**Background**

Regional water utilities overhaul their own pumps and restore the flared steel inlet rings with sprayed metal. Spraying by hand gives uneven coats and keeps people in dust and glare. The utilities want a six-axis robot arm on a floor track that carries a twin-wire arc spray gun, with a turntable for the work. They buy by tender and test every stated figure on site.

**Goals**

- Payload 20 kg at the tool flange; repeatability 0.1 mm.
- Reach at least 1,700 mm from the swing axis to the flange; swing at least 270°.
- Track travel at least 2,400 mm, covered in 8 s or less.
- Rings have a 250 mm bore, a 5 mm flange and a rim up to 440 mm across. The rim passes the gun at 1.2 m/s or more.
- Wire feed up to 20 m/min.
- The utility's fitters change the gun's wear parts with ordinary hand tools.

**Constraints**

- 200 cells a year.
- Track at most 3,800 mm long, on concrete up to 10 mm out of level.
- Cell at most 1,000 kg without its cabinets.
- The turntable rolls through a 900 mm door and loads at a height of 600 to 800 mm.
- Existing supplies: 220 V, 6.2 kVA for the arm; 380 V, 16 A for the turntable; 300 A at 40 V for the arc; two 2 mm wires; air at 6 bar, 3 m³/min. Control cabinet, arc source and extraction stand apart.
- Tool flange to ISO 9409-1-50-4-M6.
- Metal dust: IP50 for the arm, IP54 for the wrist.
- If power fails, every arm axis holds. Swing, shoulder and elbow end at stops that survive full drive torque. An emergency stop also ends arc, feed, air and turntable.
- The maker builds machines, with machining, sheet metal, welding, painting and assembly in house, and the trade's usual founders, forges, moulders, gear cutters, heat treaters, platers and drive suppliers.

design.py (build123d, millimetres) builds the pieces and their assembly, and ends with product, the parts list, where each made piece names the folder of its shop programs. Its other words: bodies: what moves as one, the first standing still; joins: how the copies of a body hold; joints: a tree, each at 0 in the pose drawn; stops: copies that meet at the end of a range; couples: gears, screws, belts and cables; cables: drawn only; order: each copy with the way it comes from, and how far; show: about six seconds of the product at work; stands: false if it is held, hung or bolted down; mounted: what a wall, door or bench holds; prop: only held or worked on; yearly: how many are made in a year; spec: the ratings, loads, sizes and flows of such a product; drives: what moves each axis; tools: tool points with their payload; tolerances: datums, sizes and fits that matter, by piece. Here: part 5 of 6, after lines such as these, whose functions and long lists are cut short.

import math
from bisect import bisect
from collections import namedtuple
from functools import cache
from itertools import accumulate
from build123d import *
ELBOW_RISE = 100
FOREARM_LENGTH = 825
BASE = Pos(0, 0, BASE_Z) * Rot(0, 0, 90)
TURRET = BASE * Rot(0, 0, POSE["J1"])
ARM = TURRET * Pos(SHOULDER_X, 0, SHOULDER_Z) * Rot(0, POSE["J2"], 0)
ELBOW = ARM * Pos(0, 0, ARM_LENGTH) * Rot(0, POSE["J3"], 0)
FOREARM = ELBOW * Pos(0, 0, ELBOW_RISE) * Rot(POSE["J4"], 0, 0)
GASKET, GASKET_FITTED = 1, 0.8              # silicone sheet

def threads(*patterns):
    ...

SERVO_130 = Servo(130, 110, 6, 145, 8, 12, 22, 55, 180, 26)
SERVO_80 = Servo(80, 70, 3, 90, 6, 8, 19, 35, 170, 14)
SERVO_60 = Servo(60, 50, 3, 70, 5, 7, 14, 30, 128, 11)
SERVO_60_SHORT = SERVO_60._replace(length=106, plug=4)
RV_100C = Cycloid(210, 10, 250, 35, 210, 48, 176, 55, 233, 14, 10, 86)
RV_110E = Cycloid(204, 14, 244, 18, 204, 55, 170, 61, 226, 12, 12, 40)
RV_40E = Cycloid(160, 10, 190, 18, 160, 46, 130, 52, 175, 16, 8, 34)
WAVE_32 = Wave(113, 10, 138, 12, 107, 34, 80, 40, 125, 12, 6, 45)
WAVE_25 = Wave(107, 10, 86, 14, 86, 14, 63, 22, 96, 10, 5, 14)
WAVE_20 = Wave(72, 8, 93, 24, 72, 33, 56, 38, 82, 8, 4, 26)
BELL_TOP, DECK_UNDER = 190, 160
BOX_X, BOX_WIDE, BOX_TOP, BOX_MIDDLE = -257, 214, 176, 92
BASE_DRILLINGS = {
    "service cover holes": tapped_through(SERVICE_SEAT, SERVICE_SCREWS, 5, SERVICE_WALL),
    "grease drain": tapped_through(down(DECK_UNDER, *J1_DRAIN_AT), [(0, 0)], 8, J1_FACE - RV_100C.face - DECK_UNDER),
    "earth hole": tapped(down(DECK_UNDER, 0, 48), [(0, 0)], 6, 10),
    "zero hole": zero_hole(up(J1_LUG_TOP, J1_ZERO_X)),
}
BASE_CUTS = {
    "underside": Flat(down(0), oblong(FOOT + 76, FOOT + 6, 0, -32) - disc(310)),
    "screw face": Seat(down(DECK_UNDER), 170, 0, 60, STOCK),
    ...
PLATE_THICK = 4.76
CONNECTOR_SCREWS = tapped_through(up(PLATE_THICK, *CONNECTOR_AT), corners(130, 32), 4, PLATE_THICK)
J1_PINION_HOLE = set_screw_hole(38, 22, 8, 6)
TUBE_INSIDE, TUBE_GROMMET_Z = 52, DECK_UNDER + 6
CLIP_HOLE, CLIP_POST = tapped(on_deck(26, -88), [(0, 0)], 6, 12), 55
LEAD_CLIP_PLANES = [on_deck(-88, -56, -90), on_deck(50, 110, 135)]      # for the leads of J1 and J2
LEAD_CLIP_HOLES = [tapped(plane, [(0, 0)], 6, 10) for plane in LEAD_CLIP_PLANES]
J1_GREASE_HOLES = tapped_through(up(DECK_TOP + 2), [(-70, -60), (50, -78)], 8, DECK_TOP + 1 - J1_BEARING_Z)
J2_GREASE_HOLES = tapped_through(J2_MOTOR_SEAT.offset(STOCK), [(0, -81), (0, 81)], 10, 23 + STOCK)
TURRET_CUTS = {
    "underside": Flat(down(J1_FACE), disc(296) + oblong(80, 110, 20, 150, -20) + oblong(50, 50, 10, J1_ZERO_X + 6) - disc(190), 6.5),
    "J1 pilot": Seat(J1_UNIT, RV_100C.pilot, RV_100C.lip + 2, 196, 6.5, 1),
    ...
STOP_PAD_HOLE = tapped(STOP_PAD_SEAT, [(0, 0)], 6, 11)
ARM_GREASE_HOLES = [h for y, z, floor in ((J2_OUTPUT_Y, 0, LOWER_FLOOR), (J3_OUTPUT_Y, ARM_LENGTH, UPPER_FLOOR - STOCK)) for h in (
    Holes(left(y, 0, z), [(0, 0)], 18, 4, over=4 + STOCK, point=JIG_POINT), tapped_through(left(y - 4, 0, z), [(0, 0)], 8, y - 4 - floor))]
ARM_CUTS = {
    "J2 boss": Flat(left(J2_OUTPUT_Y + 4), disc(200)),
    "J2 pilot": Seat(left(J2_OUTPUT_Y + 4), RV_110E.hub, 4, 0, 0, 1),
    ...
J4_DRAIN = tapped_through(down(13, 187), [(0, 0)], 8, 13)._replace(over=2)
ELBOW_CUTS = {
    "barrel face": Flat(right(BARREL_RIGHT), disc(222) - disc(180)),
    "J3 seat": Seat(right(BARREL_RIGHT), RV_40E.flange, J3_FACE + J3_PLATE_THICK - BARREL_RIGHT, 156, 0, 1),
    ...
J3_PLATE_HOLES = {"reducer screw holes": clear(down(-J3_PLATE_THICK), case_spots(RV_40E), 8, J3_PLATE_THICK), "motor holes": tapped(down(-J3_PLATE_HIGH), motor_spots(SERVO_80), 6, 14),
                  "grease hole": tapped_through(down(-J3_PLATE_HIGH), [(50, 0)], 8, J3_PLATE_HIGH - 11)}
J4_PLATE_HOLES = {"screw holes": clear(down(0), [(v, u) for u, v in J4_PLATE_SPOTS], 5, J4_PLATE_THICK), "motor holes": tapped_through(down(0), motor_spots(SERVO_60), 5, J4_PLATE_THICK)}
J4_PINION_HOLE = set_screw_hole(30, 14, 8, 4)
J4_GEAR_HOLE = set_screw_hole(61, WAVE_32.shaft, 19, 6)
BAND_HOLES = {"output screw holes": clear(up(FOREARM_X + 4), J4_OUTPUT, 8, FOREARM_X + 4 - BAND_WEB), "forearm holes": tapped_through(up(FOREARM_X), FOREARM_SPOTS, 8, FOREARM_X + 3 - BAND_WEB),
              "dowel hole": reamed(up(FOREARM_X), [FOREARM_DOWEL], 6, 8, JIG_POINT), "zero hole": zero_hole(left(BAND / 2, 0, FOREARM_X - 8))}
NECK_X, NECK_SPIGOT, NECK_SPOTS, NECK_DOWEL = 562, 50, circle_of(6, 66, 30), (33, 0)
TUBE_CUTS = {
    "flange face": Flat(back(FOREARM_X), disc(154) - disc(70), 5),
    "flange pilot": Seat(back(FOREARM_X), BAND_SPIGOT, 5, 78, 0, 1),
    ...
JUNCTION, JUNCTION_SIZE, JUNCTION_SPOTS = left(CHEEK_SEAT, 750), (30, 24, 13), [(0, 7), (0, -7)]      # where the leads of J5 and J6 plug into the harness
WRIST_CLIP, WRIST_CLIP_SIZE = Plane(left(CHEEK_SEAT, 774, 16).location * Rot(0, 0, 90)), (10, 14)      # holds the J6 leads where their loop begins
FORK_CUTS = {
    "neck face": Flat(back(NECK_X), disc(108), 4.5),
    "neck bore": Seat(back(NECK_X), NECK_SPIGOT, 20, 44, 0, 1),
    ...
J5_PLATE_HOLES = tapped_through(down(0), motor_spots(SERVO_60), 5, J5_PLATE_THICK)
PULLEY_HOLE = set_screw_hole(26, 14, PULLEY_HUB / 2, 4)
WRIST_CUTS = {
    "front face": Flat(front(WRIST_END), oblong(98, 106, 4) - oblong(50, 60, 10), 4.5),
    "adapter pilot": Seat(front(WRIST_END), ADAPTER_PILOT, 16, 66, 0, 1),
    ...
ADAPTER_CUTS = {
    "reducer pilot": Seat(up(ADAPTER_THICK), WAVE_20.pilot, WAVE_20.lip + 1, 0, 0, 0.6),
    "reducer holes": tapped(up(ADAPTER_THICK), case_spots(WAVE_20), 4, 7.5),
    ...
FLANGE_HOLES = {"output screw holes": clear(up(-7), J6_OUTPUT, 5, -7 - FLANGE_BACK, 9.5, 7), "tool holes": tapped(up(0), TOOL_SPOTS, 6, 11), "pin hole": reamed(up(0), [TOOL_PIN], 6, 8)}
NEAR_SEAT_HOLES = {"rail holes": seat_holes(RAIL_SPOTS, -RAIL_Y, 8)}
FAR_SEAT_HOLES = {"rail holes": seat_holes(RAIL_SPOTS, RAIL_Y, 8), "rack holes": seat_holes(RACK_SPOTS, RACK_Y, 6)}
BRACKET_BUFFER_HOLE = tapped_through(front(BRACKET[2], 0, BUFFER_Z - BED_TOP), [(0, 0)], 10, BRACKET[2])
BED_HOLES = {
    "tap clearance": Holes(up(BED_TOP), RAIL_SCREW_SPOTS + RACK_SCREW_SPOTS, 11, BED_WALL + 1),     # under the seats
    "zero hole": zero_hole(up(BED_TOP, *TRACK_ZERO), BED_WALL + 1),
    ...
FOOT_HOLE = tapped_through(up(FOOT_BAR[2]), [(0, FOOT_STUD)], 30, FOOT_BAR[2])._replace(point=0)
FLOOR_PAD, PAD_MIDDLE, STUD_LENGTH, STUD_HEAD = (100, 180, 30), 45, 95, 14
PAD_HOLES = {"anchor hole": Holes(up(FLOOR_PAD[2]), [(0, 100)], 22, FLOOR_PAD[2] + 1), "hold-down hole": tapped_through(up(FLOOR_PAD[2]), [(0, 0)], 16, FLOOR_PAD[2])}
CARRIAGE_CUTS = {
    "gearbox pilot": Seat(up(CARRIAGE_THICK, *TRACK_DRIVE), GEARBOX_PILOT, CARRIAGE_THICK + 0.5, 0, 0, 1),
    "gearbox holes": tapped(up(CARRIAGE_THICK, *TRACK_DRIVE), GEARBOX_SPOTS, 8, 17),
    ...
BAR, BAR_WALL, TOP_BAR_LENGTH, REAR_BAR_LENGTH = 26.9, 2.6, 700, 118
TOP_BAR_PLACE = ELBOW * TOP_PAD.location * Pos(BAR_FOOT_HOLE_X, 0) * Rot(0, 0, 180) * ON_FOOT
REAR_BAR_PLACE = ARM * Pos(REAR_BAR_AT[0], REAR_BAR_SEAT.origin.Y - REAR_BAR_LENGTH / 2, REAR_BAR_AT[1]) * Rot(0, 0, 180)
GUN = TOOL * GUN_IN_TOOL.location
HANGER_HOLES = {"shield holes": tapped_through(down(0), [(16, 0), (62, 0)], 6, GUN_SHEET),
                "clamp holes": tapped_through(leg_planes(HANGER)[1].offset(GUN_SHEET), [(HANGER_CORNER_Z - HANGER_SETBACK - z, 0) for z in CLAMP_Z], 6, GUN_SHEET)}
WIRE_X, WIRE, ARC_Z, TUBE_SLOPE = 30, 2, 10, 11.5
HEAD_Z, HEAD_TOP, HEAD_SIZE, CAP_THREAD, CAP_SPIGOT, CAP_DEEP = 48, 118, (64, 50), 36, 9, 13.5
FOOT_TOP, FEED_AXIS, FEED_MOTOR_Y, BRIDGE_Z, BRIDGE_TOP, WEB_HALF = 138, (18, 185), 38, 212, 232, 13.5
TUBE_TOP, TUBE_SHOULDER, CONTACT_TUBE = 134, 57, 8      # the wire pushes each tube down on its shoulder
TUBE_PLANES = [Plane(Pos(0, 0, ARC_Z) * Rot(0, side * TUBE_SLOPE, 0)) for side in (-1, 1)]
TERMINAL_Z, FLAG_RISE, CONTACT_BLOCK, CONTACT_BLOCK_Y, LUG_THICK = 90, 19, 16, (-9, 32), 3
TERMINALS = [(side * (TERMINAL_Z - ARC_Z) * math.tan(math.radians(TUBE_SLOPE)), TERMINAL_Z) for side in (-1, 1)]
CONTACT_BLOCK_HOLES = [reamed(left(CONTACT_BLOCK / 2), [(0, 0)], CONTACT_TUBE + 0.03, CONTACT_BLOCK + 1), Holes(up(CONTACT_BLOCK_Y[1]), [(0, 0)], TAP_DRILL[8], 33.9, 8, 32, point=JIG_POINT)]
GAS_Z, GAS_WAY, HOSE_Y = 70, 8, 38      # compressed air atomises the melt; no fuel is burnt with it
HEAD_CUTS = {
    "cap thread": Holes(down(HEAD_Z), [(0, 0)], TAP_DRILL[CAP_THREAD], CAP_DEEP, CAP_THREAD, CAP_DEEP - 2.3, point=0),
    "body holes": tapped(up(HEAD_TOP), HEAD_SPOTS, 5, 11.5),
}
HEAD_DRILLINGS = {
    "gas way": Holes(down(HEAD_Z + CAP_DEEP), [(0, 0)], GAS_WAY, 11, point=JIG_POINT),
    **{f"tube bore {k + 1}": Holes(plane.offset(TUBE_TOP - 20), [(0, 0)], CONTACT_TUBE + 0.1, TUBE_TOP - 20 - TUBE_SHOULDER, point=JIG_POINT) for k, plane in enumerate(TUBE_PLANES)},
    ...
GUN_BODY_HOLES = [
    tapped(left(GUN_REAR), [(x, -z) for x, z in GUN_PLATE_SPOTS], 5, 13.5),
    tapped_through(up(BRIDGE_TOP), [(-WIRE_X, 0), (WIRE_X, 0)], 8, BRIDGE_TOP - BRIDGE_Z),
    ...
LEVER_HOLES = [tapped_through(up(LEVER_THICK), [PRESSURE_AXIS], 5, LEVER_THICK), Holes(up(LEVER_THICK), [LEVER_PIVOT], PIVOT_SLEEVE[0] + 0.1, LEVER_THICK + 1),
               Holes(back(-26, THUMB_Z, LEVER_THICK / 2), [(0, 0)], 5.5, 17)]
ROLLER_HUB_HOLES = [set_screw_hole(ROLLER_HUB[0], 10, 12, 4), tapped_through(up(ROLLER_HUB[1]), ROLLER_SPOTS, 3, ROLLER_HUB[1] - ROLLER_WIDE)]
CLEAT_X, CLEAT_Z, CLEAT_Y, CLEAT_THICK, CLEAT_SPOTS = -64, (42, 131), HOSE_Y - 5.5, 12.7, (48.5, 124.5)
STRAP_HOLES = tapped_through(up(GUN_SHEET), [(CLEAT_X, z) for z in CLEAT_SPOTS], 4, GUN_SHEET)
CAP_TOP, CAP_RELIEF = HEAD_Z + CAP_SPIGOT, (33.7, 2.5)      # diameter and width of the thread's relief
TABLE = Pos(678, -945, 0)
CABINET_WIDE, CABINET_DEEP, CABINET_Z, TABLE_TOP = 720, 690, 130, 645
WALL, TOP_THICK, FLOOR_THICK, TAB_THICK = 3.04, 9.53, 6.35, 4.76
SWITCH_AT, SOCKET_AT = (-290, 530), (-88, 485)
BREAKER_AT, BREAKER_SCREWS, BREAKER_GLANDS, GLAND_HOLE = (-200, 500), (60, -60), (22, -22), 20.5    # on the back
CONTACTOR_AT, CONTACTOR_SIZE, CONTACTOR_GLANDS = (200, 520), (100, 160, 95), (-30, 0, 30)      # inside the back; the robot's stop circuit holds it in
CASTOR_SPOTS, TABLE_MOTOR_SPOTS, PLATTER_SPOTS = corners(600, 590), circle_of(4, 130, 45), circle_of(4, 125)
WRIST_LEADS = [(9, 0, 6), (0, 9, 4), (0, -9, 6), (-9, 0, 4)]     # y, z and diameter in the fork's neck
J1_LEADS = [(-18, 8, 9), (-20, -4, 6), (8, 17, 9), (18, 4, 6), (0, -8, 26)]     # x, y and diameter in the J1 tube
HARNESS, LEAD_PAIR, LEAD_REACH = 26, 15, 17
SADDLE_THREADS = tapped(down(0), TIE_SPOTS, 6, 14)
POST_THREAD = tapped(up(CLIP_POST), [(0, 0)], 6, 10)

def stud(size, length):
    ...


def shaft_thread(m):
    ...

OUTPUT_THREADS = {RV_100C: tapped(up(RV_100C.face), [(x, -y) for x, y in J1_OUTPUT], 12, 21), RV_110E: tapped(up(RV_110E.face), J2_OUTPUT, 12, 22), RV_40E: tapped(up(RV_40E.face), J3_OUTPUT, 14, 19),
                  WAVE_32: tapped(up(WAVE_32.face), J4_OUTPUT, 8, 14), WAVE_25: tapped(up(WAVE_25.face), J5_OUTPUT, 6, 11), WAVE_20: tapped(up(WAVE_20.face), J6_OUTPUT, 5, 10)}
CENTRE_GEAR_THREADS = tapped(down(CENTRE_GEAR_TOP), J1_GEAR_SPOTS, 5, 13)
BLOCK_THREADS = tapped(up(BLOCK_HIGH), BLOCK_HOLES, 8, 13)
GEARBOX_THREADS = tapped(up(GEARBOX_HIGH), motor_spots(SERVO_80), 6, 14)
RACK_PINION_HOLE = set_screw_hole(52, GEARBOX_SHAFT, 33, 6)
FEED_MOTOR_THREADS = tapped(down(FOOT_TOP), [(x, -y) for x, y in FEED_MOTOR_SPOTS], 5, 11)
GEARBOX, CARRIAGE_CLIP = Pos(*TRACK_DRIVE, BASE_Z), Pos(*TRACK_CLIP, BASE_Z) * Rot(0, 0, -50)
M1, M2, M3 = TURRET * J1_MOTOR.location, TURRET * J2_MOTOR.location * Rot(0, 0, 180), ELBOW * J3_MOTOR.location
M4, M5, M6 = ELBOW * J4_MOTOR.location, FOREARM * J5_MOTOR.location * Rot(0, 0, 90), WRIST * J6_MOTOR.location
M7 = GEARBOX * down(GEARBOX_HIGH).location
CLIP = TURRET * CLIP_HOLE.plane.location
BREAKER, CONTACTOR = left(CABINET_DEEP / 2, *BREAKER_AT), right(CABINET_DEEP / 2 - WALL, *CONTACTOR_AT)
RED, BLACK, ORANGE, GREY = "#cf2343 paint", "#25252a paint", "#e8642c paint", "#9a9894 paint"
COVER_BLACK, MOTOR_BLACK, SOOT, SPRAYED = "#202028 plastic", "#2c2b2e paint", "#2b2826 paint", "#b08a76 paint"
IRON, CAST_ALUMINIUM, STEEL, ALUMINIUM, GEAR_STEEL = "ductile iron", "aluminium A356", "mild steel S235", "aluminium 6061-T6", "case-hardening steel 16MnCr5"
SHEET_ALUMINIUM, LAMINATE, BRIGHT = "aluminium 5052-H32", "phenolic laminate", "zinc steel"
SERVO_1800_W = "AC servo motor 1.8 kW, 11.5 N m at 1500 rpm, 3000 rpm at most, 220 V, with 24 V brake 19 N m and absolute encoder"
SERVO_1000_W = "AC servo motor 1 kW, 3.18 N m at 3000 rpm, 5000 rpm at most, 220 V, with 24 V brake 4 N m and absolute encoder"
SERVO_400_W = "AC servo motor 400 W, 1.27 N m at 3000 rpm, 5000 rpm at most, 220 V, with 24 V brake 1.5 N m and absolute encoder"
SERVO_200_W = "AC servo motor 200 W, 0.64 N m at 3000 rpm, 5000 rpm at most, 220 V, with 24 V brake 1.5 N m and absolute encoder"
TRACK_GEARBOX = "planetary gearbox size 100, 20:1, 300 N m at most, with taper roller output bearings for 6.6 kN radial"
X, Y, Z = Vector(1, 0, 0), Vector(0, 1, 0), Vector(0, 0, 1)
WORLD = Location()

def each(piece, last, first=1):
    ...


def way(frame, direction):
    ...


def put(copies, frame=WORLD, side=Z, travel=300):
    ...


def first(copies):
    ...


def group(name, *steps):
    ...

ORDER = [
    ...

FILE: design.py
    group("turntable", first("Cabinet top-1"), put("Cabinet shell-1", side=-Z), put("Cabinet back-1", side=Y), put("Cabinet floor-1", side=-Z),
          put("Earthing tab-1", side=X), put("Earthing tab-2", side=-Y), put("Top tab-1"), put("Table boss-1"),
          put([*each("Castor fork", 4), *each("Castor wheel", 4)], side=-Z), *({"put": [copy], "path": [[0, 0, 40], [-x / 2, -y / 2, 0], [0, 0, -400]]} for copy, (x, y) in zip(each("Castor nut", 4), CASTOR_SPOTS)),
          *({"put": [copy], "path": [[0, 0, 40], [0, 200, 0], [0, 0, -400]]} for copy in ("Cabinet earth lug-1", "Cabinet earth stud-1")),
          put("Reversing switch-1", side=-Y), put(["Wall inlet-1", "Inlet collar-1"], side=-Y), {"put": [*each("Fitting screw", 4), "Cabinet gland-1"], "path": [[0, 200, 0], [100, 0, 0], [0, 0, -800]]},
          put("Motor breaker-1", side=Y), {"put": [*each("Breaker screw", 2), *each("Cabinet gland", 3, 2)], "path": [[0, -200, 0], [0, 0, -800]]},
          {"put": ["Table contactor-1"], "path": [[-80, -200, 0], [0, 0, -800]]}, put(each("Contactor screw", 2), side=Y),
          put("Cable coupler-1", side=X), put(["Table gear motor-1", "Table spindle-1"], side=-Z, travel=700), put(each("Table motor screw", 4)),
          put("Platter hub-1"), put("Hub set screw-1", side=Y), put("Platter-1"), put(each("Platter screw", 4)), put("Workpiece-1"), put(each("Work clamp", 3)), put(each("Work clamp screw", 3))),
    put("@turntable", side=-Y, travel=1000),
]

def cable(d, finish, *runs):
    """Each run is a body, its frame and points (x, y, z[, heading]); a point without a heading follows its neighbours."""
    stops = [(body, (frame * Pos(*p[:3])).position, p[3:] and way(frame, p[3])) for body, frame, *points in runs for p in points]
    steps = [(b[1] - a[1]).normalized() / (b[1] - a[1]).length for a, b in zip(stops, stops[1:])]
    headings = [(a + b).normalized() for a, b in zip(steps[:1] + steps, steps + steps[-1:])]
    return {"d": d, "finish": finish, "through": [[body, [round(v, 2) for v in at], given or [round(v, 4) for v in heading]] for (body, at, given), heading in zip(stops, headings)]}


def reverse(run):
    return *run[:2], *run[:1:-1]


def plug(m, motor, encoder=False):
    """The end of a lead in a servo's power or encoder socket."""
    return motor, (0, m.frame / 2 + m.plug, -(0.89 if encoder else 0.68) * m.length, -Y)


def in_clip(k, aside, heading):
    return "turret", TURRET * LEAD_CLIP_PLANES[k].location, (aside - LEAD_REACH, 0, LEAD_PAIR / 2 + 2, heading)


def in_neck(k):
    return NECK_X + 10, *WRIST_LEADS[k][:2], X


def breaker_lead(k, heading):
    return [(BREAKER_AT[0], y, BREAKER_AT[1] + BREAKER_GLANDS[k], heading) for y in (GLAND_TIP, 290)]


def contactor_lead(k, heading):
    x, y, z = CONTACTOR.from_local_coords((CONTACTOR_GLANDS[k], -CONTACTOR_SIZE[1] / 2 - 20, CONTACTOR_SIZE[2] / 2))
    return x, y, z, heading


def in_junction(side, x, y):
    """The end of a lead in the wrist's junction plug: side -1 from the harness, 1 from a motor."""
    return JUNCTION.origin.X + x, y, side * JUNCTION_SIZE[1] / 2, -side * Z


def on_carriage(aside):
    return "carriage", CARRIAGE_CLIP, (aside - LEAD_REACH, 0, LEAD_PAIR / 2 + 2, Y)


GLAND_TIP = CABINET_DEEP / 2 + 12
RUBBER, MOTOR_LEAD, ENCODER_LEAD, EARTH_WIRE, HOSE = "black rubber", "#e0702a rubber", "#3f9a5c rubber", "#5f7a2a rubber", "#3a3230 rubber"
SOCKET_BACK, HOOD_END = (BOX_X - GASKET_FITTED - PLATE_THICK + x for x in (19, -102))
J1_TUBE_RUN = lambda x, y: ("carriage", BASE, (SOCKET_BACK, 14 + y, 84 - x, X), (-90, y, 84 - x, X), (x, y, TUBE_GROMMET_Z, Z), (x, y, 328, Z))
FOREARM_RUN = lambda y, z: ("elbow", ELBOW, (60 + y, -60, 138 + z, Y), (90, -38 + y, 116 + z), (150, y, ELBOW_RISE + z, X), (270, y, ELBOW_RISE + z, X))
IN_WRIST_CLIP = lambda y: (WRIST_CLIP.origin.X, y, WRIST_CLIP.origin.Z + WRIST_CLIP_SIZE[1], X)

WRIST_LOOP = lambda r, y: ((FOREARM_LENGTH, y, r, X), (FOREARM_LENGTH + r, y, 0, -Z), (FOREARM_LENGTH + 4, y, 4 - r, -X), (FOREARM_LENGTH + 14 - r, y, -6, Z))
HOSE_RUN = lambda k: ("track bed", WORLD, (-620, -1330 + 16 * k, 8), (-420, -1040 + 16 * k, 110))
HOSE_RISE = lambda k: ("carriage", WORLD, (-180, -720 + 16 * k, 433), (16, -580 + 16 * k, 853))
HOSE_HANG = lambda k: ("elbow", WORLD, (124, -548 + 16 * k, 1128 + 5 * k), (335, -600 + 14 * k, 1206 + 7 * k))
TRUNK_MOUTH, TRUNK_WAY = Vector(-14, -500, 320), Vector(0.1, 0.6, 0.8).normalized()
TRUNK_LOOP = [(x, y, 23) for x, y in [(-1500, -900), (-1120, -560), (-800, -500), (-540, -600), (-560, -850), (-860, -1120), (-1010, -1420), (-820, -1640), (-540, -1540), (-400, -1297), (-316, -1080), (-198, -859)]]
from_trunk = lambda u, v: (*(TRUNK_MOUTH + u * X + v * TRUNK_WAY.cross(X).normalized()), TRUNK_WAY)

# The controller's cabinet, which is left out, feeds the arm through the connector on the base, and the track's servo by two leads of its own:
# - 220 V, 6.2 kVA for the servo amplifiers, brakes and controls; the controller holds what the amplifiers together feed the motors to 3.8 kW. J1 and J2 take 8 A (24 A peak) each on 4 x 2.5 mm2, J3 and the track 5 A (15 A) on 4 x 1.5 mm2,
#   J4 and J5 2.6 A (7.8 A) and J6 1.6 A (4.8 A) on 4 x 0.75 mm2; the fourth core of each lead is the motor's earth.
#   J1 and J2 take the connector's eight 40 A contacts, J3 to J6 its sixteen 16 A contacts, and its earth goes to a stud in the base
# - 24 V, 5 A from the brake relay board, on a pair in each motor lead: 12 signal contacts
# - 5 V, 1 A from the amplifiers to the seven absolute encoders, each on a screened lead with its data pair: 30 signal contacts with the screens.
#   The battery board backs the arm's six with 3.6 V, and the track's has its cell at its amplifier
# - 40 V, 300 A from the arc source to the gun's two terminals, 24 V, 4 A from its feed control to the wire feed motor, and air at 6 bar through its valve, which is shut without current
# - 380 V, 16 A from the wall to the turntable's inlet, through its reversing switch, motor breaker and contactor to the gear motor, 0.8 A, with an earth core throughout
# - 24 V, 0.2 A from the cabinet's safety relay to that contactor's coil, on a lead that also brings back its mirror contact
# The stop buttons drop the safety relay, which opens the amplifiers' contactor, the brakes' rail, the turntable's contactor, and the enable loop of arc source, wire feed and air valve. So does a loss of mains; only the reset button closes it again
CABLES = [
    # The supply and encoder trunks and the track servo's leads trail over the floor in one sleeve, whose loop pays out the track's travel
    cable(46, RUBBER, ("track bed", WORLD, *TRUNK_LOOP), ("carriage", WORLD, (-118, -634, 40), (-40, -552, 180), (*TRUNK_MOUTH, TRUNK_WAY))),
    cable(20, RUBBER, ("carriage", WORLD, from_trunk(-11, 0), (-36, HOOD_END, 389, Y))),
    cable(16, RUBBER, ("carriage", WORLD, from_trunk(8, -6), (8, HOOD_END, 389, Y))),
    cable(9, MOTOR_LEAD, ("carriage", WORLD, from_trunk(6, 10), (60, -410, 350), (170, -270, 322)), on_carriage(-3), ("carriage", WORLD, (326, -110, 400), (324, -50, 520)), ("carriage", *plug(SERVO_80, M7))),
    cable(6, ENCODER_LEAD, ("carriage", WORLD, from_trunk(15, 6), (70, -416, 346), (178, -274, 320)), on_carriage(4.5), ("carriage", WORLD, (338, -112, 400), (334, -60, 550)), ("carriage", *plug(SERVO_80, M7, True))),
    # the battery board's lead, and the earths of the base and the bed
    cable(4, RUBBER, ("carriage", BASE, (SOCKET_BACK, -20, 92, X), (-212, -20, 108), (-214, -24, 126), (-247, -30, 132, -X))),
    cable(6, EARTH_WIRE, ("carriage", BASE, (SOCKET_BACK, 56, 92, X), (-130, 52, 104), (-70, 48, 136), (-24, 48, DECK_UNDER - 3, X))),
    cable(6, EARTH_WIRE, ("track bed", WORLD, (-470, -1262, 3), (-420, -700, 3), (-440, -300, 40), (-410, -216, 86), (-354, -203, 90, X))),
    # J1 and J2 leads, up the tube and through the turret's window
    cable(9, MOTOR_LEAD, J1_TUBE_RUN(*J1_LEADS[0][:2]), ("turret", TURRET, (-30, -14, 364)), in_clip(0, 3, -Y), ("turret", TURRET, (-146, -14, 384), (-168, 40, 444)), ("turret", *plug(SERVO_130, M1))),
    cable(6, ENCODER_LEAD, J1_TUBE_RUN(*J1_LEADS[1][:2]), ("turret", TURRET, (-32, -24, 354)), in_clip(0, -4.5, -Y), ("turret", TURRET, (-158, -20, 388), (-180, 34, 474)), ("turret", *plug(SERVO_130, M1, True))),
    cable(9, MOTOR_LEAD, J1_TUBE_RUN(*J1_LEADS[2][:2]), ("turret", TURRET, (24, 36, 362), (42, 72, 354)), in_clip(1, -3, -Y), ("turret", TURRET, (126, 156, 346)), ("turret", *plug(SERVO_130, M2))),
    cable(6, ENCODER_LEAD, J1_TUBE_RUN(*J1_LEADS[3][:2]), ("turret", TURRET, (22, 26, 374), (38, 78, 360)), in_clip(1, 4.5, -Y), ("turret", TURRET, (120, 188, 352)), ("turret", *plug(SERVO_130, M2, True))),
    # harness for J3 to J6, in its sleeve
    cable(HARNESS, RUBBER, J1_TUBE_RUN(*J1_LEADS[4][:2]), ("turret", CLIP, (-HARNESS, 0, CLIP_POST + HARNESS / 2 + 2, -Y)), ("turret", TURRET, (24, -190, 366), (104, -250, 334)),
          ("lower arm", ARM, (0, -228, -70), (-16, -178, 40), (-18, -176, 108, Z), (-24, -168, 220), (-34, -158, 360), (-18, -156, 645, Z), (-15, -166, 704), (0, -236, 770)),
          ("elbow", ELBOW, (60, -150, 144, Y), (60, -62, 144, Y))),
    cable(8, MOTOR_LEAD, ("elbow", ELBOW, (52, -60, 138, Y), (36, -10, 118), (8, 56, 102)), ("elbow", *plug(SERVO_80, M3))),
    cable(5, ENCODER_LEAD, ("elbow", ELBOW, (50, -60, 146, Y), (26, -10, 124), (0, 84, 104)), ("elbow", *plug(SERVO_80, M3, True))),
    cable(6, MOTOR_LEAD, ("elbow", ELBOW, (68, -60, 140, Y), (76, -24, 124), (84, 30, 122), (80, 66, 146), (65, 52, 164, -Y), (65, 41, 164, -Y))),
    cable(4, ENCODER_LEAD, ("elbow", ELBOW, (60, -60, 136, Y), (60, -24, 122), (56, 30, 122), (48, 60, 146), (38, 41, 164, -Y))),
    # wrist leads, through the J4 sleeve to the junction plug under the side cover
    cable(6, MOTOR_LEAD, FOREARM_RUN(5, 0), ("forearm", FOREARM, in_neck(0), (622, 18, -6), (644, 46, -14), (668, 69, -22), (720, 70, -30, X), in_junction(-1, -9, 70))),
    cable(4, ENCODER_LEAD, FOREARM_RUN(0, 6), ("forearm", FOREARM, in_neck(1), (618, 20, 0), (640, 38, -9), (647, 60, -13), (668, 75, -20), (720, 76, -30, X), in_junction(-1, -9, 76))),
    cable(6, MOTOR_LEAD, FOREARM_RUN(0, -6), ("forearm", FOREARM, in_neck(2), (624, 12, -20), (646, 44, -24), (672, 69, -29), (730, 70, -37, X), in_junction(-1, 9, 70))),
    cable(4, ENCODER_LEAD, FOREARM_RUN(-6, 0), ("forearm", FOREARM, in_neck(3), (622, 4, -26), (650, 44, -29), (674, 75, -29), (730, 76, -37, X), in_junction(-1, 9, 76))),
    # the J5 motor's own leads leave it toward its rear; those of J6 come out through the trunnion, and wind round it in a loop that takes up J5's swing
    cable(6, MOTOR_LEAD, ("forearm", FOREARM, (644, 30, 4, Y), (645, 50, 13), (668, 69, 24), (720, 70, 30, X), in_junction(1, -9, 70))),
    cable(4, ENCODER_LEAD, ("forearm", FOREARM, (645, 53, 0, Y), (664, 74, 14), (720, 76, 30, X), in_junction(1, -9, 76))),
    cable(6, MOTOR_LEAD, ("forearm", FOREARM, in_junction(1, 9, 70), IN_WRIST_CLIP(71), *WRIST_LOOP(38, 80)), ("wrist", *plug(SERVO_60_SHORT, M6))),
    cable(4, ENCODER_LEAD, ("forearm", FOREARM, in_junction(1, 9, 76), IN_WRIST_CLIP(76), *WRIST_LOOP(33, 85)), ("wrist", *plug(SERVO_60_SHORT, M6, True))),
    # current cables and air hose of the gun, and the cord that hangs them from the top bar
    *(cable(14, HOSE, HOSE_RUN(k), HOSE_RISE(k), HOSE_HANG(k), ("tool", GUN, (-190, HOSE_Y, z + 4 * k), (CLEAT_X - 8, HOSE_Y, z, X), (x, HOSE_Y, z, X)))
      for k, x, z in ((1, TERMINALS[1][0] - 14, TERMINAL_Z + FLAG_RISE), (0, TERMINALS[0][0] - 28, TERMINAL_Z), (-1, -28, GAS_Z))),
    cable(4, "#d9c9c0 rubber", ("elbow", TOP_BAR_PLACE, (0, TOP_BAR_LENGTH / 2 - 18, -BAR / 2)), ("elbow", WORLD, (122, -545, 1142))),
    # a spare lead that is tied to the top bar, and a thin one that hangs from the rear bar to the base
    cable(5, RUBBER, ("elbow", TOP_BAR_PLACE, (-18, 7, -35), (-18, -72, -8), (-18, -152, -19), (-18, -206, -44), (-18, -229, -67))),
    cable(4, RUBBER, ("lower arm", REAR_BAR_PLACE, (0, -40, -BAR / 2)), ("lower arm", WORLD, (-76, -270, 1297), (-111, -300, 1006)), ("carriage", WORLD, (-57, -330, 714), (40, -320, 500), (80, HOOD_END + 102, 440, Y))),
    # wire liners, and the lead of the feed motor
    cable(7, HOSE, ("tool", GUN, (-WIRE_X, 0, BRIDGE_TOP + 40, Z), (-14, 8, 334), (36, 44, 360), (92, 134, 356), (108, 202, 300), (86, 220, 150)), ("carriage", WORLD, (898, -560, 800)), ("track bed", WORLD, (890, -520, 4))),
    cable(7, HOSE, ("tool", GUN, (WIRE_X, 0, BRIDGE_TOP + 40, Z), (46, 10, 326), (84, 50, 343), (118, 112, 322), (136, 176, 262), (144, 198, 140)), ("carriage", WORLD, (968, -565, 800)), ("track bed", WORLD, (960, -520, 4))),
    cable(6, "#e4e0da rubber", ("tool", GUN, (30, FEED_MOTOR_Y, 248, X), (68, 44, 234), (76, 50, 180), (58, 44, 90), (20, 40, 54), (CLEAT_X, 36, 59, -X), (-190, HOSE_Y, 52)),
          reverse(HOSE_HANG(-2)), reverse(HOSE_RISE(-2)), reverse(HOSE_RUN(-2))),
    # the two spray wires, from their liners between the rollers and through the contact tubes to the arc
    *(cable(WIRE, "zinc steel", ("tool", GUN, (side * WIRE_X, 0, BRIDGE_TOP + 40, -Z), (side * WIRE_X, 0, FEED_AXIS[1], -Z)), ("tool", GUN * plane.location, (0, 0, TUBE_TOP, -Z), (0, 0, 8, -Z)))
      for side, plane in zip((-1, 1), TUBE_PLANES)),
    # turntable
    cable(11, RUBBER, ("track bed", TABLE, (-1000, -200, 6), (-930, -380, 6), (-700, -448, 6), (-220, -450, 6), (50, -450, 8), (166, -404, 130), (156, -394, 330), (140, -386, 450), (108, -385, 485, -X))),
    cable(9, RUBBER, ("track bed", TABLE, (-110, -385, 446, -Z), (-170, -390, 404), (-250, -398, 410), (-284, -400, 477, Z))),
    cable(9, RUBBER, ("track bed", TABLE, (SWITCH_AT[0], -GLAND_TIP, SWITCH_AT[1], Y), (SWITCH_AT[0], -290, SWITCH_AT[1], Y), (-250, 0, 500), *breaker_lead(0, Y)[::-1])),
    cable(9, RUBBER, ("track bed", TABLE, *breaker_lead(1, -Y), (-120, 240, 400), (90, 280, 340), contactor_lead(0, Z))),
    cable(9, RUBBER, ("track bed", TABLE, contactor_lead(1, -Z), (196, 200, 330), (150, -100, 380), (50, -175, 405), (0, -95, 405, Y))),
    cable(7, RUBBER, ("track bed", TABLE, contactor_lead(2, -Z), (220, 220, 260), (160, 200, 90), (60, 400, 4), (-150, 780, 4), (-600, 900, 4), (-1600, 900, 4))),      # leaves under the bed
    cable(4, EARTH_WIRE, ("track bed", TABLE, (SWITCH_AT[0], -317, SWITCH_AT[1] - 7, Y), (-270, -280, 490), (-240, -290, 380), (-90, -290, 160), (-24, -290, CABINET_Z + FLOOR_THICK + 3, X))),
]

product = {
    "name": "Six-axis thermal spray robot arm on a floor track",
    "yearly": 200,
    # All screws go in with thread lock, and the grease plugs with thread sealant; faces of a grease room that have no O-ring get liquid sealant
    "pieces": {
        "Track bed": {"folder": "track_bed", "material": STEEL, "finish": ORANGE, "threads": threads(*BED_HOLES.values())},
        "Bed end plate": {"folder": "bed_end_plate", "material": STEEL, "finish": ORANGE},
        "Foot plate": {"folder": "foot_plate", "material": STEEL, "finish": ORANGE, "threads": threads(FOOT_HOLE)},
        "Foot gusset": {"folder": "foot_gusset", "material": STEEL, "finish": ORANGE},
        "Floor pad": {"folder": "floor_pad", "material": STEEL, "finish": ORANGE, "threads": threads(*PAD_HOLES.values())},
        "Levelling screw": {"bought": "hollow levelling screw M30x1.5, 95 long, bore 17.5", "grams": 320, "finish": "zinc steel", "threads": stud(30, STUD_LENGTH - STUD_HEAD)},
        "Levelling nut": {"bought": "thin nut ISO 8675 M30x1.5", "grams": 125, "finish": "zinc steel", "threads": [{**stud(30, -15)[0], "male": False}]},
        "Hold-down screw": {"bought": "ISO4762 M16x120"},
        "Near rail seat": {"folder": "near_rail_seat", "material": STEEL, "finish": ORANGE, "threads": threads(*NEAR_SEAT_HOLES.values())},
        "Far rail seat": {"folder": "far_rail_seat", "material": STEEL, "finish": ORANGE, "threads": threads(*FAR_SEAT_HOLES.values())},
        "Cable tray": {"folder": "cable_tray", "material": "galvanised steel DX51D", "finish": "zinc steel"},
        "Tray screw": {"bought": "ISO7380 M6x12"},
        "Rail": {"bought": "profile rail guide size 35, 3330 long", "grams": 21000, "finish": "steel"},
        "Rail screw": {"bought": "ISO4762 M8x30"},
        "Rail strip": {"bought": "self-adhesive stainless cover strip for a size 35 rail, 3330 long", "grams": 125, "finish": "steel"},
        "Rack": {"bought": "rack and pinion set, module 2, 30 teeth", "grams": 13500, "finish": "blackened steel"},
        "Rack screw": {"bought": "ISO4762 M6x30"},
        "Buffer bracket": {"folder": "buffer_bracket", "material": STEEL, "finish": GREY, "threads": threads(BRACKET_BUFFER_HOLE)},
        "Bracket screw": {"bought": "ISO4762 M10x25"},
        "Track buffer": {"bought": "polyurethane buffer 50 x 35 with M10 stud", "grams": 110, "finish": "#d9c24a plastic", "material": "TPU", "threads": stud(10, 12)},
        "Bed earth stud": {"bought": "ISO4762 M8x12"},
        "Bed earth lug": {"bought": "ring cable lug M8, 6 mm2", "grams": 4, "finish": "copper", "material": "copper"},
        "Runner block": {"bought": "runner block for profile rail guide size 35, low, 48 high", "grams": 1200, "finish": "steel", "threads": threads(BLOCK_THREADS)},
        "Carriage": {"folder": "carriage", "material": ALUMINIUM, "finish": ORANGE, "threads": threads(*CARRIAGE_CUTS.values())},
        "Block screw": {"bought": "ISO4762 M8x30"},
        "Track gearbox case": {"bought": TRACK_GEARBOX, "grams": 4700, "finish": "aluminium", "threads": threads(GEARBOX_THREADS)},
        "Track gearbox output": {"bought": TRACK_GEARBOX, "grams": 1900, "finish": "steel"},
        "Track gearbox input": {"bought": TRACK_GEARBOX, "grams": 1300, "finish": "steel"},
        "Gearbox screw": {"bought": "ISO4762 M8x25"},
        "Rack pinion": {"bought": "rack and pinion set, module 2, 30 teeth", "grams": 500, "finish": "blackened steel", "threads": threads(RACK_PINION_HOLE)},
        "Rack pinion set screw": {"bought": "ISO4026 M6x10"},
        "Servo 80 housing": {"bought": SERVO_1000_W, "grams": 1800, "finish": MOTOR_BLACK},
        "Servo 80 stator": {"bought": SERVO_1000_W, "grams": 760, "finish": "copper"},
        "Servo 80 brake": {"bought": SERVO_1000_W, "grams": 480, "finish": "zinc steel"},
        "Servo 80 encoder": {"bought": SERVO_1000_W, "grams": 80, "finish": "green plastic"},
        "Servo 80 rotor": {"bought": SERVO_1000_W, "grams": 880, "finish": "steel", "threads": threads(shaft_thread(SERVO_80))},
        "Track motor screw": {"bought": "ISO4762 M6x20"},
        "Carriage clip": {"bought": "rubber-lined cable clip DIN 3016, 15 x 15", "grams": 11, "finish": "black rubber"},
        "Carriage clip screw": {"bought": "ISO7380 M6x10"},
        "Base": {"folder": "base", "material": IRON, "finish": BLACK, "threads": threads(*BASE_CUTS.values(), *BASE_DRILLINGS.values())},
        "Base screw": {"bought": "ISO4762 M16x50"},
        "Base dowel": {"bought": "ISO2338 8x30"},
        "J1 cable tube": {"folder": "j1_cable_tube", "material": ALUMINIUM, "finish": "aluminium"},
        "J1 output screw": {"bought": "ISO4762 M12x40"},
        "J1 tube grommet": {"bought": "split cable grommet 52 x 10 for five leads", "grams": 18, "finish": "black rubber", "material": "rubber NBR"},
        "J1 drain plug": {"bought": "ISO4026 M8x8"},
        "Base earth lug": {"bought": "ring cable lug M6, 6 mm2", "grams": 3, "finish": "copper", "material": "copper"},
        "Base earth stud": {"bought": "ISO4762 M6x10"},
        "Service gasket": {"folder": "service_gasket", "material": "silicone", "finish": "black rubber"},
        "Service cover": {"folder": "service_cover", "material": STEEL, "finish": BLACK},
        "Service cover screw": {"bought": "ISO7380 M5x12", "finish": BRIGHT},
        "Plate gasket": {"folder": "plate_gasket", "material": "silicone", "finish": "black rubber"},
        "Connector plate": {"folder": "connector_plate", "material": STEEL, "finish": BLACK, "threads": threads(CONNECTOR_SCREWS)},
        "Plate screw, thread lock": {"bought": "ISO7380 M5x14", "finish": BRIGHT},
        "Connector socket": {"bought": "modular heavy-duty connector size 24B, 500 V, 8 power contacts 40 A, 16 power contacts 16 A, 50 signal contacts and earth, keyed, with hood and lever", "grams": 350, "finish": "#55565c paint"},
        "Connector hood": {"bought": "hood and plug for the heavy-duty connector, size 24B, with two M25 glands", "grams": 450, "finish": "#55565c paint"},
        "Connector screw": {"bought": "ISO4762 M4x10"},
        "Board standoff": {"bought": "STANDOFF M3x12"},
        "Battery board": {"folder": "battery_board", "material": "FR4", "finish": "green plastic"},
        "Board screw": {"bought": "ISO4762 M3x8"},
        "Turret": {"folder": "turret", "material": IRON, "finish": RED, "threads": threads(*TURRET_CUTS.values(), J1_GREASE_HOLES, J2_GREASE_HOLES, CLIP_HOLE, *LEAD_CLIP_HOLES)},
        "J1 grease plug": {"bought": "ISO4026 M8x8"},
        "J1 reducer case": {"bought": "cycloidal reducer RV-100C, hollow, 36.75:1, with its main bearings", "grams": 6540, "finish": "steel"},
        "J1 main bearing": {"bought": "cycloidal reducer RV-100C, hollow, 36.75:1, with its main bearings", "grams": 410, "finish": "steel"},
        "J1 output lip seal": {"bought": "cycloidal reducer RV-100C, hollow, 36.75:1, with its main bearings", "grams": 40, "finish": "black rubber", "material": "rubber NBR"},
        "J1 reducer carrier": {"bought": "cycloidal reducer RV-100C, hollow, 36.75:1, with its main bearings", "grams": 6420, "finish": "steel", "threads": threads(OUTPUT_THREADS[RV_100C])},
        "J1 cycloid disc": {"bought": "cycloidal reducer RV-100C, hollow, 36.75:1, with its main bearings", "grams": 1130, "finish": "steel"},
        "J1 centre gear": {"bought": "cycloidal reducer RV-100C, hollow, 36.75:1, with its main bearings", "grams": 1500, "finish": "steel", "threads": threads(CENTRE_GEAR_THREADS)},
        "J1 case O-ring": {"bought": "ORING 211x2"},
        "J1 case screw": {"bought": "ISO4762 M10x50", "finish": BRIGHT},
        "J1 gear": {"folder": "j1_gear", "material": GEAR_STEEL, "finish": "steel"},
        "J1 gear screw": {"bought": "ISO4762 M5x25"},
        "J1 gear bearing inner ring": {"bought": "ball bearing 6816, 80 x 100 x 10", "grams": 52, "finish": "steel", "material": "bearing steel 100Cr6"},
        "J1 gear bearing outer ring": {"bought": "ball bearing 6816, 80 x 100 x 10", "grams": 98, "finish": "steel", "material": "bearing steel 100Cr6"},
        "J1 lip seal": {"bought": "lip seal 60 x 80 x 8", "grams": 35, "finish": "black rubber", "material": "rubber NBR"},
        "Servo 130 housing": {"bought": SERVO_1800_W, "grams": 4950, "finish": MOTOR_BLACK},
        "Servo 130 stator": {"bought": SERVO_1800_W, "grams": 2090, "finish": "copper"},
        "Servo 130 brake": {"bought": SERVO_1800_W, "grams": 1320, "finish": "zinc steel"},
        "Servo 130 encoder": {"bought": SERVO_1800_W, "grams": 220, "finish": "green plastic"},
        "Servo 130 rotor": {"bought": SERVO_1800_W, "grams": 2420, "finish": "steel", "threads": threads(shaft_thread(SERVO_130))},
        "Servo 130 O-ring": {"bought": "ORING 112x2"},
        "J1 motor screw": {"bought": "ISO4762 M8x25"},
        "J1 pinion": {"folder": "j1_pinion", "material": GEAR_STEEL, "finish": "steel", "threads": threads(J1_PINION_HOLE)},
        "J1 pinion set screw": {"bought": "ISO4026 M6x8"},
        "J1 stop pin": {"bought": "ISO2338 25x60"},
        "J1 buffer": {"bought": "polyurethane buffer sleeve 40 x 32 for a 25 mm pin", "grams": 30, "finish": "#d9c24a plastic", "material": "TPU"},
        "Clip post": {"bought": "hexagon spacer M6x55, male and female", "grams": 34, "finish": "zinc steel", "threads": stud(6, 10) + threads(POST_THREAD)},
        "Harness clip": {"bought": "rubber-lined cable clip DIN 3016, 26 x 15", "grams": 16, "finish": "black rubber"},
        "Clip screw": {"bought": "ISO7380 M6x10"},
        "Lead clip": {"bought": "rubber-lined cable clip DIN 3016, 15 x 15", "grams": 11, "finish": "black rubber"},
        "J2 reducer case": {"bought": "cycloidal reducer RV-110E, 111:1, with its main bearings and input gear", "grams": 5030, "finish": "blackened steel"},
        "J2 main bearing": {"bought": "cycloidal reducer RV-110E, 111:1, with its main bearings and input gear", "grams": 390, "finish": "steel"},
        "J2 output lip seal": {"bought": "cycloidal reducer RV-110E, 111:1, with its main bearings and input gear", "grams": 40, "finish": "black rubber", "material": "rubber NBR"},
        "J2 reducer carrier": {"bought": "cycloidal reducer RV-110E, 111:1, with its main bearings and input gear", "grams": 7930, "finish": "steel", "threads": threads(OUTPUT_THREADS[RV_110E])},
        "J2 cycloid disc": {"bought": "cycloidal reducer RV-110E, 111:1, with its main bearings and input gear", "grams": 1390, "finish": "steel"},
        "J2 input gear": {"bought": "cycloidal reducer RV-110E, 111:1, with its main bearings and input gear", "grams": 600, "finish": "steel"},
        "J2 case O-ring": {"bought": "ORING 205x2"},
        "J2 case screw": {"bought": "ISO4762 M12x35"},
        "J2 motor screw": {"bought": "ISO4762 M8x25"},
        "J2 input screw": {"bought": "ISO4762 M8x25"},
        "J2 grease plug": {"bought": "ISO4026 M10x10"},
        "J2 stop block": {"folder": "j2_stop_block", "material": STEEL, "finish": "blackened steel", "threads": threads(STOP_PAD_HOLE)},
        "Stop block screw": {"bought": "ISO4762 M10x50"},
        "Stop block dowel": {"bought": "ISO2338 12x30"},
        "J2 stop pad": {"bought": "polyurethane stop pad 28 x 34 x 30 with steel insert", "grams": 45, "finish": "#d9c24a plastic", "material": "TPU"},
        "Stop pad screw": {"bought": "ISO4762 M6x20"},
        "Lower arm": {"folder": "lower_arm", "material": CAST_ALUMINIUM, "finish": RED, "threads": threads(*ARM_CUTS.values(), *ARM_GREASE_HOLES)},
        "Arm grease plug": {"bought": "ISO4026 M8x8"},
        "J2 output washer": {"bought": "washer ISO 7092 12, 300 HV", "grams": 3, "finish": BRIGHT},
        "J2 output screw": {"bought": "ISO4762 M12x50"},
        "J2 output dowel": {"bought": "ISO2338 10x20"},
        "Harness tie screw": {"bought": "ISO7380 M6x20", "finish": BRIGHT},
        "Harness saddle": {"bought": "rubber cable saddle 26 with two M6 inserts", "grams": 25, "finish": "black rubber", "material": "rubber EPDM", "threads": threads(SADDLE_THREADS)},
        "J3 stop pin": {"bought": "ISO2338 16x40"},
        "J3 buffer": {"bought": "polyurethane buffer sleeve 24 x 14 for a 16 mm pin", "grams": 4, "finish": "light grey plastic", "material": "TPU"},
        "J3 output washer": {"bought": "washer ISO 7092 14, 300 HV", "grams": 5, "finish": BRIGHT},
        "J3 output screw": {"bought": "ISO4762 M14x35", "finish": BRIGHT},
        "J3 output dowel": {"bought": "ISO2338 8x16"},
        "Elbow housing": {"folder": "elbow_housing", "material": CAST_ALUMINIUM, "finish": RED, "threads": threads(*ELBOW_CUTS.values(), J4_DRAIN)},
        "J3 reducer case": {"bought": "cycloidal reducer RV-40E, 153:1, with its main bearings and input gear", "grams": 2780, "finish": "blackened steel"},
        "J3 main bearing": {"bought": "cycloidal reducer RV-40E, 153:1, with its main bearings and input gear", "grams": 300, "finish": "steel"},
        "J3 output lip seal": {"bought": "cycloidal reducer RV-40E, 153:1, with its main bearings and input gear", "grams": 40, "finish": "black rubber", "material": "rubber NBR"},
        "J3 reducer carrier": {"bought": "cycloidal reducer RV-40E, 153:1, with its main bearings and input gear", "grams": 3700, "finish": "steel", "threads": threads(OUTPUT_THREADS[RV_40E])},
        "J3 cycloid disc": {"bought": "cycloidal reducer RV-40E, 153:1, with its main bearings and input gear", "grams": 800, "finish": "steel"},
        "J3 input gear": {"bought": "cycloidal reducer RV-40E, 153:1, with its main bearings and input gear", "grams": 300, "finish": "steel"},
        "J3 case O-ring": {"bought": "ORING 161x2"},
        "J3 motor plate": {"folder": "j3_motor_plate", "material": ALUMINIUM, "finish": "aluminium", "threads": threads(*J3_PLATE_HOLES.values())},
        "J3 motor O-ring": {"bought": "ORING 72x2"},
        "J3 motor screw": {"bought": "ISO4762 M6x20"},
        "J3 input screw": {"bought": "ISO4762 M6x20"},
        "J3 grease plug": {"bought": "ISO4026 M8x8"},
        "J3 case screw": {"bought": "ISO4762 M8x50"},
        "J3 guard ring": {"folder": "j3_guard_ring", "material": SHEET_ALUMINIUM, "finish": RED},
        "Ring screw": {"bought": "ISO7380 M4x12"},
        "J3 motor cap": {"folder": "j3_motor_cap", "material": "ABS", "finish": COVER_BLACK},
        "Cap gasket": {"folder": "cap_gasket", "material": "silicone", "finish": "black rubber"},
        "Cap screw": {"bought": "ISO4762 M4x10", "finish": BRIGHT},
        "Elbow rear cover": {"folder": "elbow_rear_cover", "material": "ABS", "finish": COVER_BLACK},
        "Rear cover gasket": {"folder": "rear_cover_gasket", "material": "silicone", "finish": "black rubber"},
        "Rear cover screw": {"bought": "ISO4762 M4x10", "finish": BRIGHT},
        "Harness gland": {"bought": "flanged cable gland, IP65, whose sealing insert grips 26", "grams": 90, "finish": "black plastic", "material": "PA6"},
        "Gland screw": {"bought": "ISO4762 M4x12"},
        "Servo 60 housing": {"bought": SERVO_400_W, "grams": 810, "finish": MOTOR_BLACK},
        "Servo 60 stator": {"bought": SERVO_400_W, "grams": 342, "finish": "copper"},
        "Servo 60 brake": {"bought": SERVO_400_W, "grams": 216, "finish": "zinc steel"},
        "Servo 60 encoder": {"bought": SERVO_400_W, "grams": 36, "finish": "green plastic"},
        "Servo 60 rotor": {"bought": SERVO_400_W, "grams": 396, "finish": "steel", "threads": threads(shaft_thread(SERVO_60))},
        "J4 motor plate": {"folder": "j4_motor_plate", "material": ALUMINIUM, "finish": "aluminium", "threads": threads(*J4_PLATE_HOLES.values())},
        "J4 motor O-ring": {"bought": "ORING 52x2"},
        "J4 motor screw": {"bought": "ISO4762 M5x14"},
        "J4 plate screw": {"bought": "ISO4762 M5x16"},
        "J4 pinion": {"folder": "j4_pinion", "material": GEAR_STEEL, "finish": "steel", "threads": threads(J4_PINION_HOLE)},
        "J4 pinion set screw": {"bought": "ISO4026 M4x8"},
        "J4 cable sleeve": {"folder": "j4_cable_sleeve", "material": ALUMINIUM, "finish": "aluminium"},
        "J4 circular spline": {"bought": "strain wave reducer size 32, 50:1, hollow shaft unit with crossed roller bearing", "grams": 1880, "finish": "steel"},
        "J4 crossed roller bearing": {"bought": "strain wave reducer size 32, 50:1, hollow shaft unit with crossed roller bearing", "grams": 130, "finish": "steel"},
        "J4 flexspline": {"bought": "strain wave reducer size 32, 50:1, hollow shaft unit with crossed roller bearing", "grams": 660, "finish": "steel", "threads": threads(OUTPUT_THREADS[WAVE_32])},
        "J4 wave generator": {"bought": "strain wave reducer size 32, 50:1, hollow shaft unit with crossed roller bearing", "grams": 560, "finish": "steel"},
        "J4 gear": {"folder": "j4_gear", "material": GEAR_STEEL, "finish": "steel", "threads": threads(J4_GEAR_HOLE)},
        "J4 gear set screw": {"bought": "ISO4026 M6x8"},
        "J4 case screw": {"bought": "ISO4762 M6x22"},
        "J4 grease plug": {"bought": "ISO4026 M8x8"},
        "J4 drain plug": {"bought": "ISO4026 M8x8"},
        "J4 lip seal": {"bought": "lip seal 32 x 42 x 7", "grams": 9, "finish": "black rubber", "material": "rubber NBR"},
        "J4 band": {"folder": "j4_band", "material": ALUMINIUM, "finish": BLACK, "threads": threads(*BAND_HOLES.values())},
        "J4 output screw": {"bought": "ISO4762 M8x30"},
        "Forearm tube": {"folder": "forearm_tube", "material": CAST_ALUMINIUM, "finish": RED, "threads": threads(*TUBE_CUTS.values())},
        "Forearm screw": {"bought": "ISO4762 M8x25"},
        "Wrist fork": {"folder": "wrist_fork", "material": CAST_ALUMINIUM, "finish": RED, "threads": threads(*FORK_CUTS.values())},
        "Neck screw": {"bought": "ISO4762 M6x30"},
        "Forearm dowel": {"bought": "ISO2338 6x16"},
        "Neck dowel": {"bought": "ISO2338 5x12"},
        "Neck grommet": {"bought": "split cable grommet 50 x 10 for four leads", "grams": 22, "finish": "black rubber", "material": "rubber NBR"},
        "Fork end cap": {"bought": "ribbed plug 80 x 8 for a cored hole", "grams": 16, "finish": "#b01e38 plastic", "material": "TPE"},
        "J5 motor plate": {"folder": "j5_motor_plate", "material": STEEL, "finish": "zinc steel", "threads": threads(J5_PLATE_HOLES)},
        "J5 motor screw": {"bought": "ISO4762 M5x12"},
        "J5 plate screw": {"bought": "ISO4762 M4x12"},
        "Motor pulley": {"folder": "motor_pulley", "material": ALUMINIUM, "finish": "aluminium", "threads": threads(PULLEY_HOLE)},
        "Pulley set screw": {"bought": "ISO4026 M4x6"},
        "Pulley flange": {"folder": "pulley_flange", "material": "stainless steel 304", "finish": "stainless steel"},
        "Pulley flange screw": {"bought": "ISO7380 M5x10"},
        "J5 circular spline": {"bought": "strain wave reducer size 25, 50:1, input shaft unit with crossed roller bearing", "grams": 690, "finish": "steel"},
        "J5 crossed roller bearing": {"bought": "strain wave reducer size 25, 50:1, input shaft unit with crossed roller bearing", "grams": 100, "finish": "steel"},
        "J5 flexspline": {"bought": "strain wave reducer size 25, 50:1, input shaft unit with crossed roller bearing", "grams": 410, "finish": "steel", "threads": threads(OUTPUT_THREADS[WAVE_25])},
        "J5 wave generator": {"bought": "strain wave reducer size 25, 50:1, input shaft unit with crossed roller bearing", "grams": 280, "finish": "steel"},
        "Reducer pulley": {"folder": "reducer_pulley", "material": ALUMINIUM, "finish": "aluminium", "threads": threads(PULLEY_HOLE)},
        "J5 case screw": {"bought": "ISO4762 M5x20"},
        "Toothed belt": {"bought": "toothed belt 425-5M-8, 5 mm pitch, 85 teeth", "grams": 15, "finish": "black rubber", "material": "rubber CR"},
        "Cover gasket": {"folder": "cover_gasket", "material": "silicone", "finish": "black rubber"},
        "Belt cover": {"folder": "belt_cover", "material": "ABS", "finish": COVER_BLACK},
        "Belt cover screw": {"bought": "ISO4762 M4x10", "finish": BRIGHT},
        "Wrist trunnion": {"folder": "wrist_trunnion", "material": "steel C45", "finish": "blackened steel"},
        "Trunnion screw": {"bought": "ISO4762 M4x12"},
        "Wrist junction plug": {"bought": "block of four keyed plugs for servo power and encoder leads, 250 V 9 A", "grams": 14, "finish": "black plastic", "material": "PA6"},
        "Junction screw": {"bought": "ISO4762 M4x20"},
        "Wrist clip": {"bought": "rubber-lined cable clip DIN 3016, 10 x 15", "grams": 8, "finish": "black rubber"},
        "Wrist clip screw": {"bought": "ISO7380 M6x10"},
        "Side cover": {"folder": "side_cover", "material": "ABS", "finish": COVER_BLACK},
        "Side cover screw": {"bought": "ISO4762 M4x10", "finish": BRIGHT},
        "Wrist bearing inner ring": {"bought": "ball bearing 6812-2RS, 60 x 78 x 10", "grams": 37, "finish": "steel", "material": "bearing steel 100Cr6"},
        "Wrist bearing outer ring": {"bought": "ball bearing 6812-2RS, 60 x 78 x 10", "grams": 68, "finish": "steel", "material": "bearing steel 100Cr6"},
        "Wrist body": {"folder": "wrist_body", "material": CAST_ALUMINIUM, "finish": RED, "threads": threads(*WRIST_CUTS.values())},
        "J5 output screw": {"bought": "ISO4762 M6x16"},
        "J6 adapter": {"folder": "j6_adapter", "material": ALUMINIUM, "finish": "aluminium", "threads": threads(*ADAPTER_CUTS.values())},
        "Adapter screw": {"bought": "ISO4762 M5x16"},
        "Servo 60 short housing": {"bought": SERVO_200_W, "grams": 585, "finish": MOTOR_BLACK},
        "Servo 60 short stator": {"bought": SERVO_200_W, "grams": 247, "finish": "copper"},
        "Servo 60 short brake": {"bought": SERVO_200_W, "grams": 156, "finish": "zinc steel"},
        "Servo 60 short encoder": {"bought": SERVO_200_W, "grams": 26, "finish": "green plastic"},
        "Servo 60 short rotor": {"bought": SERVO_200_W, "grams": 286, "finish": "steel", "threads": threads(shaft_thread(SERVO_60_SHORT))},
        "J6 motor O-ring": {"bought": "ORING 52x2"},
        "J6 motor screw": {"bought": "ISO4762 M5x16"},
        "J6 circular spline": {"bought": "strain wave reducer size 20, 50:1, sealed unit with crossed roller bearing", "grams": 930, "finish": "steel"},
        "J6 crossed roller bearing": {"bought": "strain wave reducer size 20, 50:1, sealed unit with crossed roller bearing", "grams": 90, "finish": "steel"},
        "J6 flexspline": {"bought": "strain wave reducer size 20, 50:1, sealed unit with crossed roller bearing", "grams": 320, "finish": "steel", "threads": threads(OUTPUT_THREADS[WAVE_20])},
        "J6 wave generator": {"bought": "strain wave reducer size 20, 50:1, sealed unit with crossed roller bearing", "grams": 220, "finish": "steel"},
        "J6 case screw": {"bought": "ISO4762 M4x25"},
        "Tool flange": {"folder": "tool_flange", "material": "steel C45", "finish": "steel", "threads": threads(*FLANGE_HOLES.values())},
        "J6 output screw": {"bought": "ISO4762 M5x22"},
        "Tool dowel": {"bought": "ISO2338 6x12"},
        "Spray shield": {"folder": "spray_shield", "material": SHEET_ALUMINIUM, "finish": "#3a3d46 paint"},
        "Shield screw, thread lock": {"bought": "ISO4762 M6x16"},
        "Gun hanger": {"folder": "gun_hanger", "material": STEEL, "finish": SPRAYED, "threads": threads(*HANGER_HOLES.values())},
        "Hanger screw, thread lock": {"bought": "ISO7380 M6x16"},
        "Gun plate": {"folder": "gun_plate", "material": STEEL, "finish": SPRAYED},
        "Clamp screw, thread lock": {"bought": "ISO4762 M6x16"},
        "Star knob": {"bought": "star knob 56 with M6x16 stud", "grams": 60, "finish": "#9b7c68 paint", "threads": stud(6, 16)},
        "Gun body": {"folder": "gun_body", "material": "acetal (POM)", "finish": "#a08c84 plastic", "threads": threads(*GUN_BODY_HOLES)},
        "Gun plate screw": {"bought": "ISO4762 M5x20"},

        "Spray head": {"folder": "spray_head", "material": LAMINATE, "finish": "#b9a09a plastic", "threads": threads(*HEAD_CUTS.values(), *HEAD_DRILLINGS.values())},
        "Head screw": {"bought": "ISO4762 M5x30"},
        "Contact tube": {"folder": "contact_tube", "material": "copper", "finish": "copper"},
        "Gas nozzle": {"folder": "gas_nozzle", "material": "brass C360", "finish": "brass"},
        "Air cap": {"folder": "air_cap", "material": "stainless steel 304", "finish": "stainless steel",
                    "threads": [{**stud(CAP_THREAD, 0)[0], "from": [0, 0, HEAD_Z + CAP_RELIEF[1]], "to": [0, 0, CAP_TOP]}]},
        "Contact block": {"folder": "contact_block", "material": "copper", "finish": "copper", "threads": threads(*CONTACT_BLOCK_HOLES)},
        "Tube clamp screw": {"bought": "ISO4026 M8x8"},
        "Terminal washer": {"bought": "ISO7089 M8"},
        "Terminal screw": {"bought": "ISO4762 M8x20"},
        "Current terminal": {"bought": "tubular cable lug M8, 50 mm2, 300 A, with shrink sleeve", "grams": 22, "finish": "copper", "material": "copper"},
        "Flag terminal": {"bought": "flag cable lug M8, 50 mm2, 300 A, with shrink sleeve", "grams": 24, "finish": "copper", "material": "copper"},
        "Terminal cover": {"folder": "terminal_cover", "material": LAMINATE, "finish": "#b9a09a plastic"},
        "Terminal cover screw": {"bought": "ISO4762 M4x35"},
        "Gas elbow": {"bought": "brass swivel hose elbow M12x20, bore 8, with sealed thread", "grams": 48, "finish": "brass", "material": "brass C360", "threads": stud(12, 20)},
        "Hose saddle": {"folder": "hose_saddle", "material": SHEET_ALUMINIUM, "finish": "aluminium"},
        "Hose strap": {"folder": "hose_strap", "material": SHEET_ALUMINIUM, "finish": "aluminium", "threads": threads(STRAP_HOLES)},
        "Strap screw": {"bought": "ISO4762 M4x50"},
        "Wire feed motor": {"bought": "worm gear motor 24 V 60 W, 200 rpm, 2 N m, double shaft", "grams": 1200, "finish": "#3454b4 paint", "threads": threads(FEED_MOTOR_THREADS)},
        "Wire feed shaft": {"bought": "worm gear motor 24 V 60 W, 200 rpm, 2 N m, double shaft", "grams": 110, "finish": "steel"},
        "Feed motor screw": {"bought": "ISO4762 M5x25"},
        "Feed roller": {"folder": "feed_roller", "material": "steel C45", "finish": "steel"},
        "Roller hub": {"folder": "roller_hub", "material": "acetal (POM)", "finish": "#b3a898 plastic", "threads": threads(*ROLLER_HUB_HOLES)},
        "Feed roller screw": {"bought": "ISO4762 M3x16"},
        "Roller set screw": {"bought": "ISO4026 M4x10"},
        "Pressure lever": {"folder": "pressure_lever", "material": LAMINATE, "finish": "#b5483c plastic", "threads": threads(*LEVER_HOLES)},
        "Pivot sleeve": {"bought": "steel spacer sleeve 8 x 5.3 x 13", "grams": 3, "finish": "steel"},
        "Pivot washer": {"bought": "ISO7089 M5"},
        "Lever pivot screw": {"bought": "ISO7380 M5x25"},
        "Roller washer": {"bought": "ISO7089 M5"},
        "Pressure roller": {"bought": "BEARING 625"},
        "Pressure roller screw": {"bought": "ISO7380 M5x16"},
        "Lever spring": {"folder": "lever_spring", "material": "spring steel", "finish": "steel"},
        "Thumb screw": {"bought": "knurled thumb screw M4x40", "grams": 16, "finish": "stainless steel", "threads": stud(4, 40)},
        "Liner fitting": {"bought": "wire liner quick coupling M8", "grams": 35, "finish": "chrome", "threads": stud(8, 16)},
        "Top hose bar": {"folder": "top_hose_bar", "material": STEEL, "finish": GREY},
        "Bar foot": {"folder": "bar_foot", "material": STEEL, "finish": GREY},
        "Bar pin": {"folder": "bar_pin", "material": STEEL, "finish": GREY},
        "Bar screw": {"bought": "ISO4762 M6x14"},
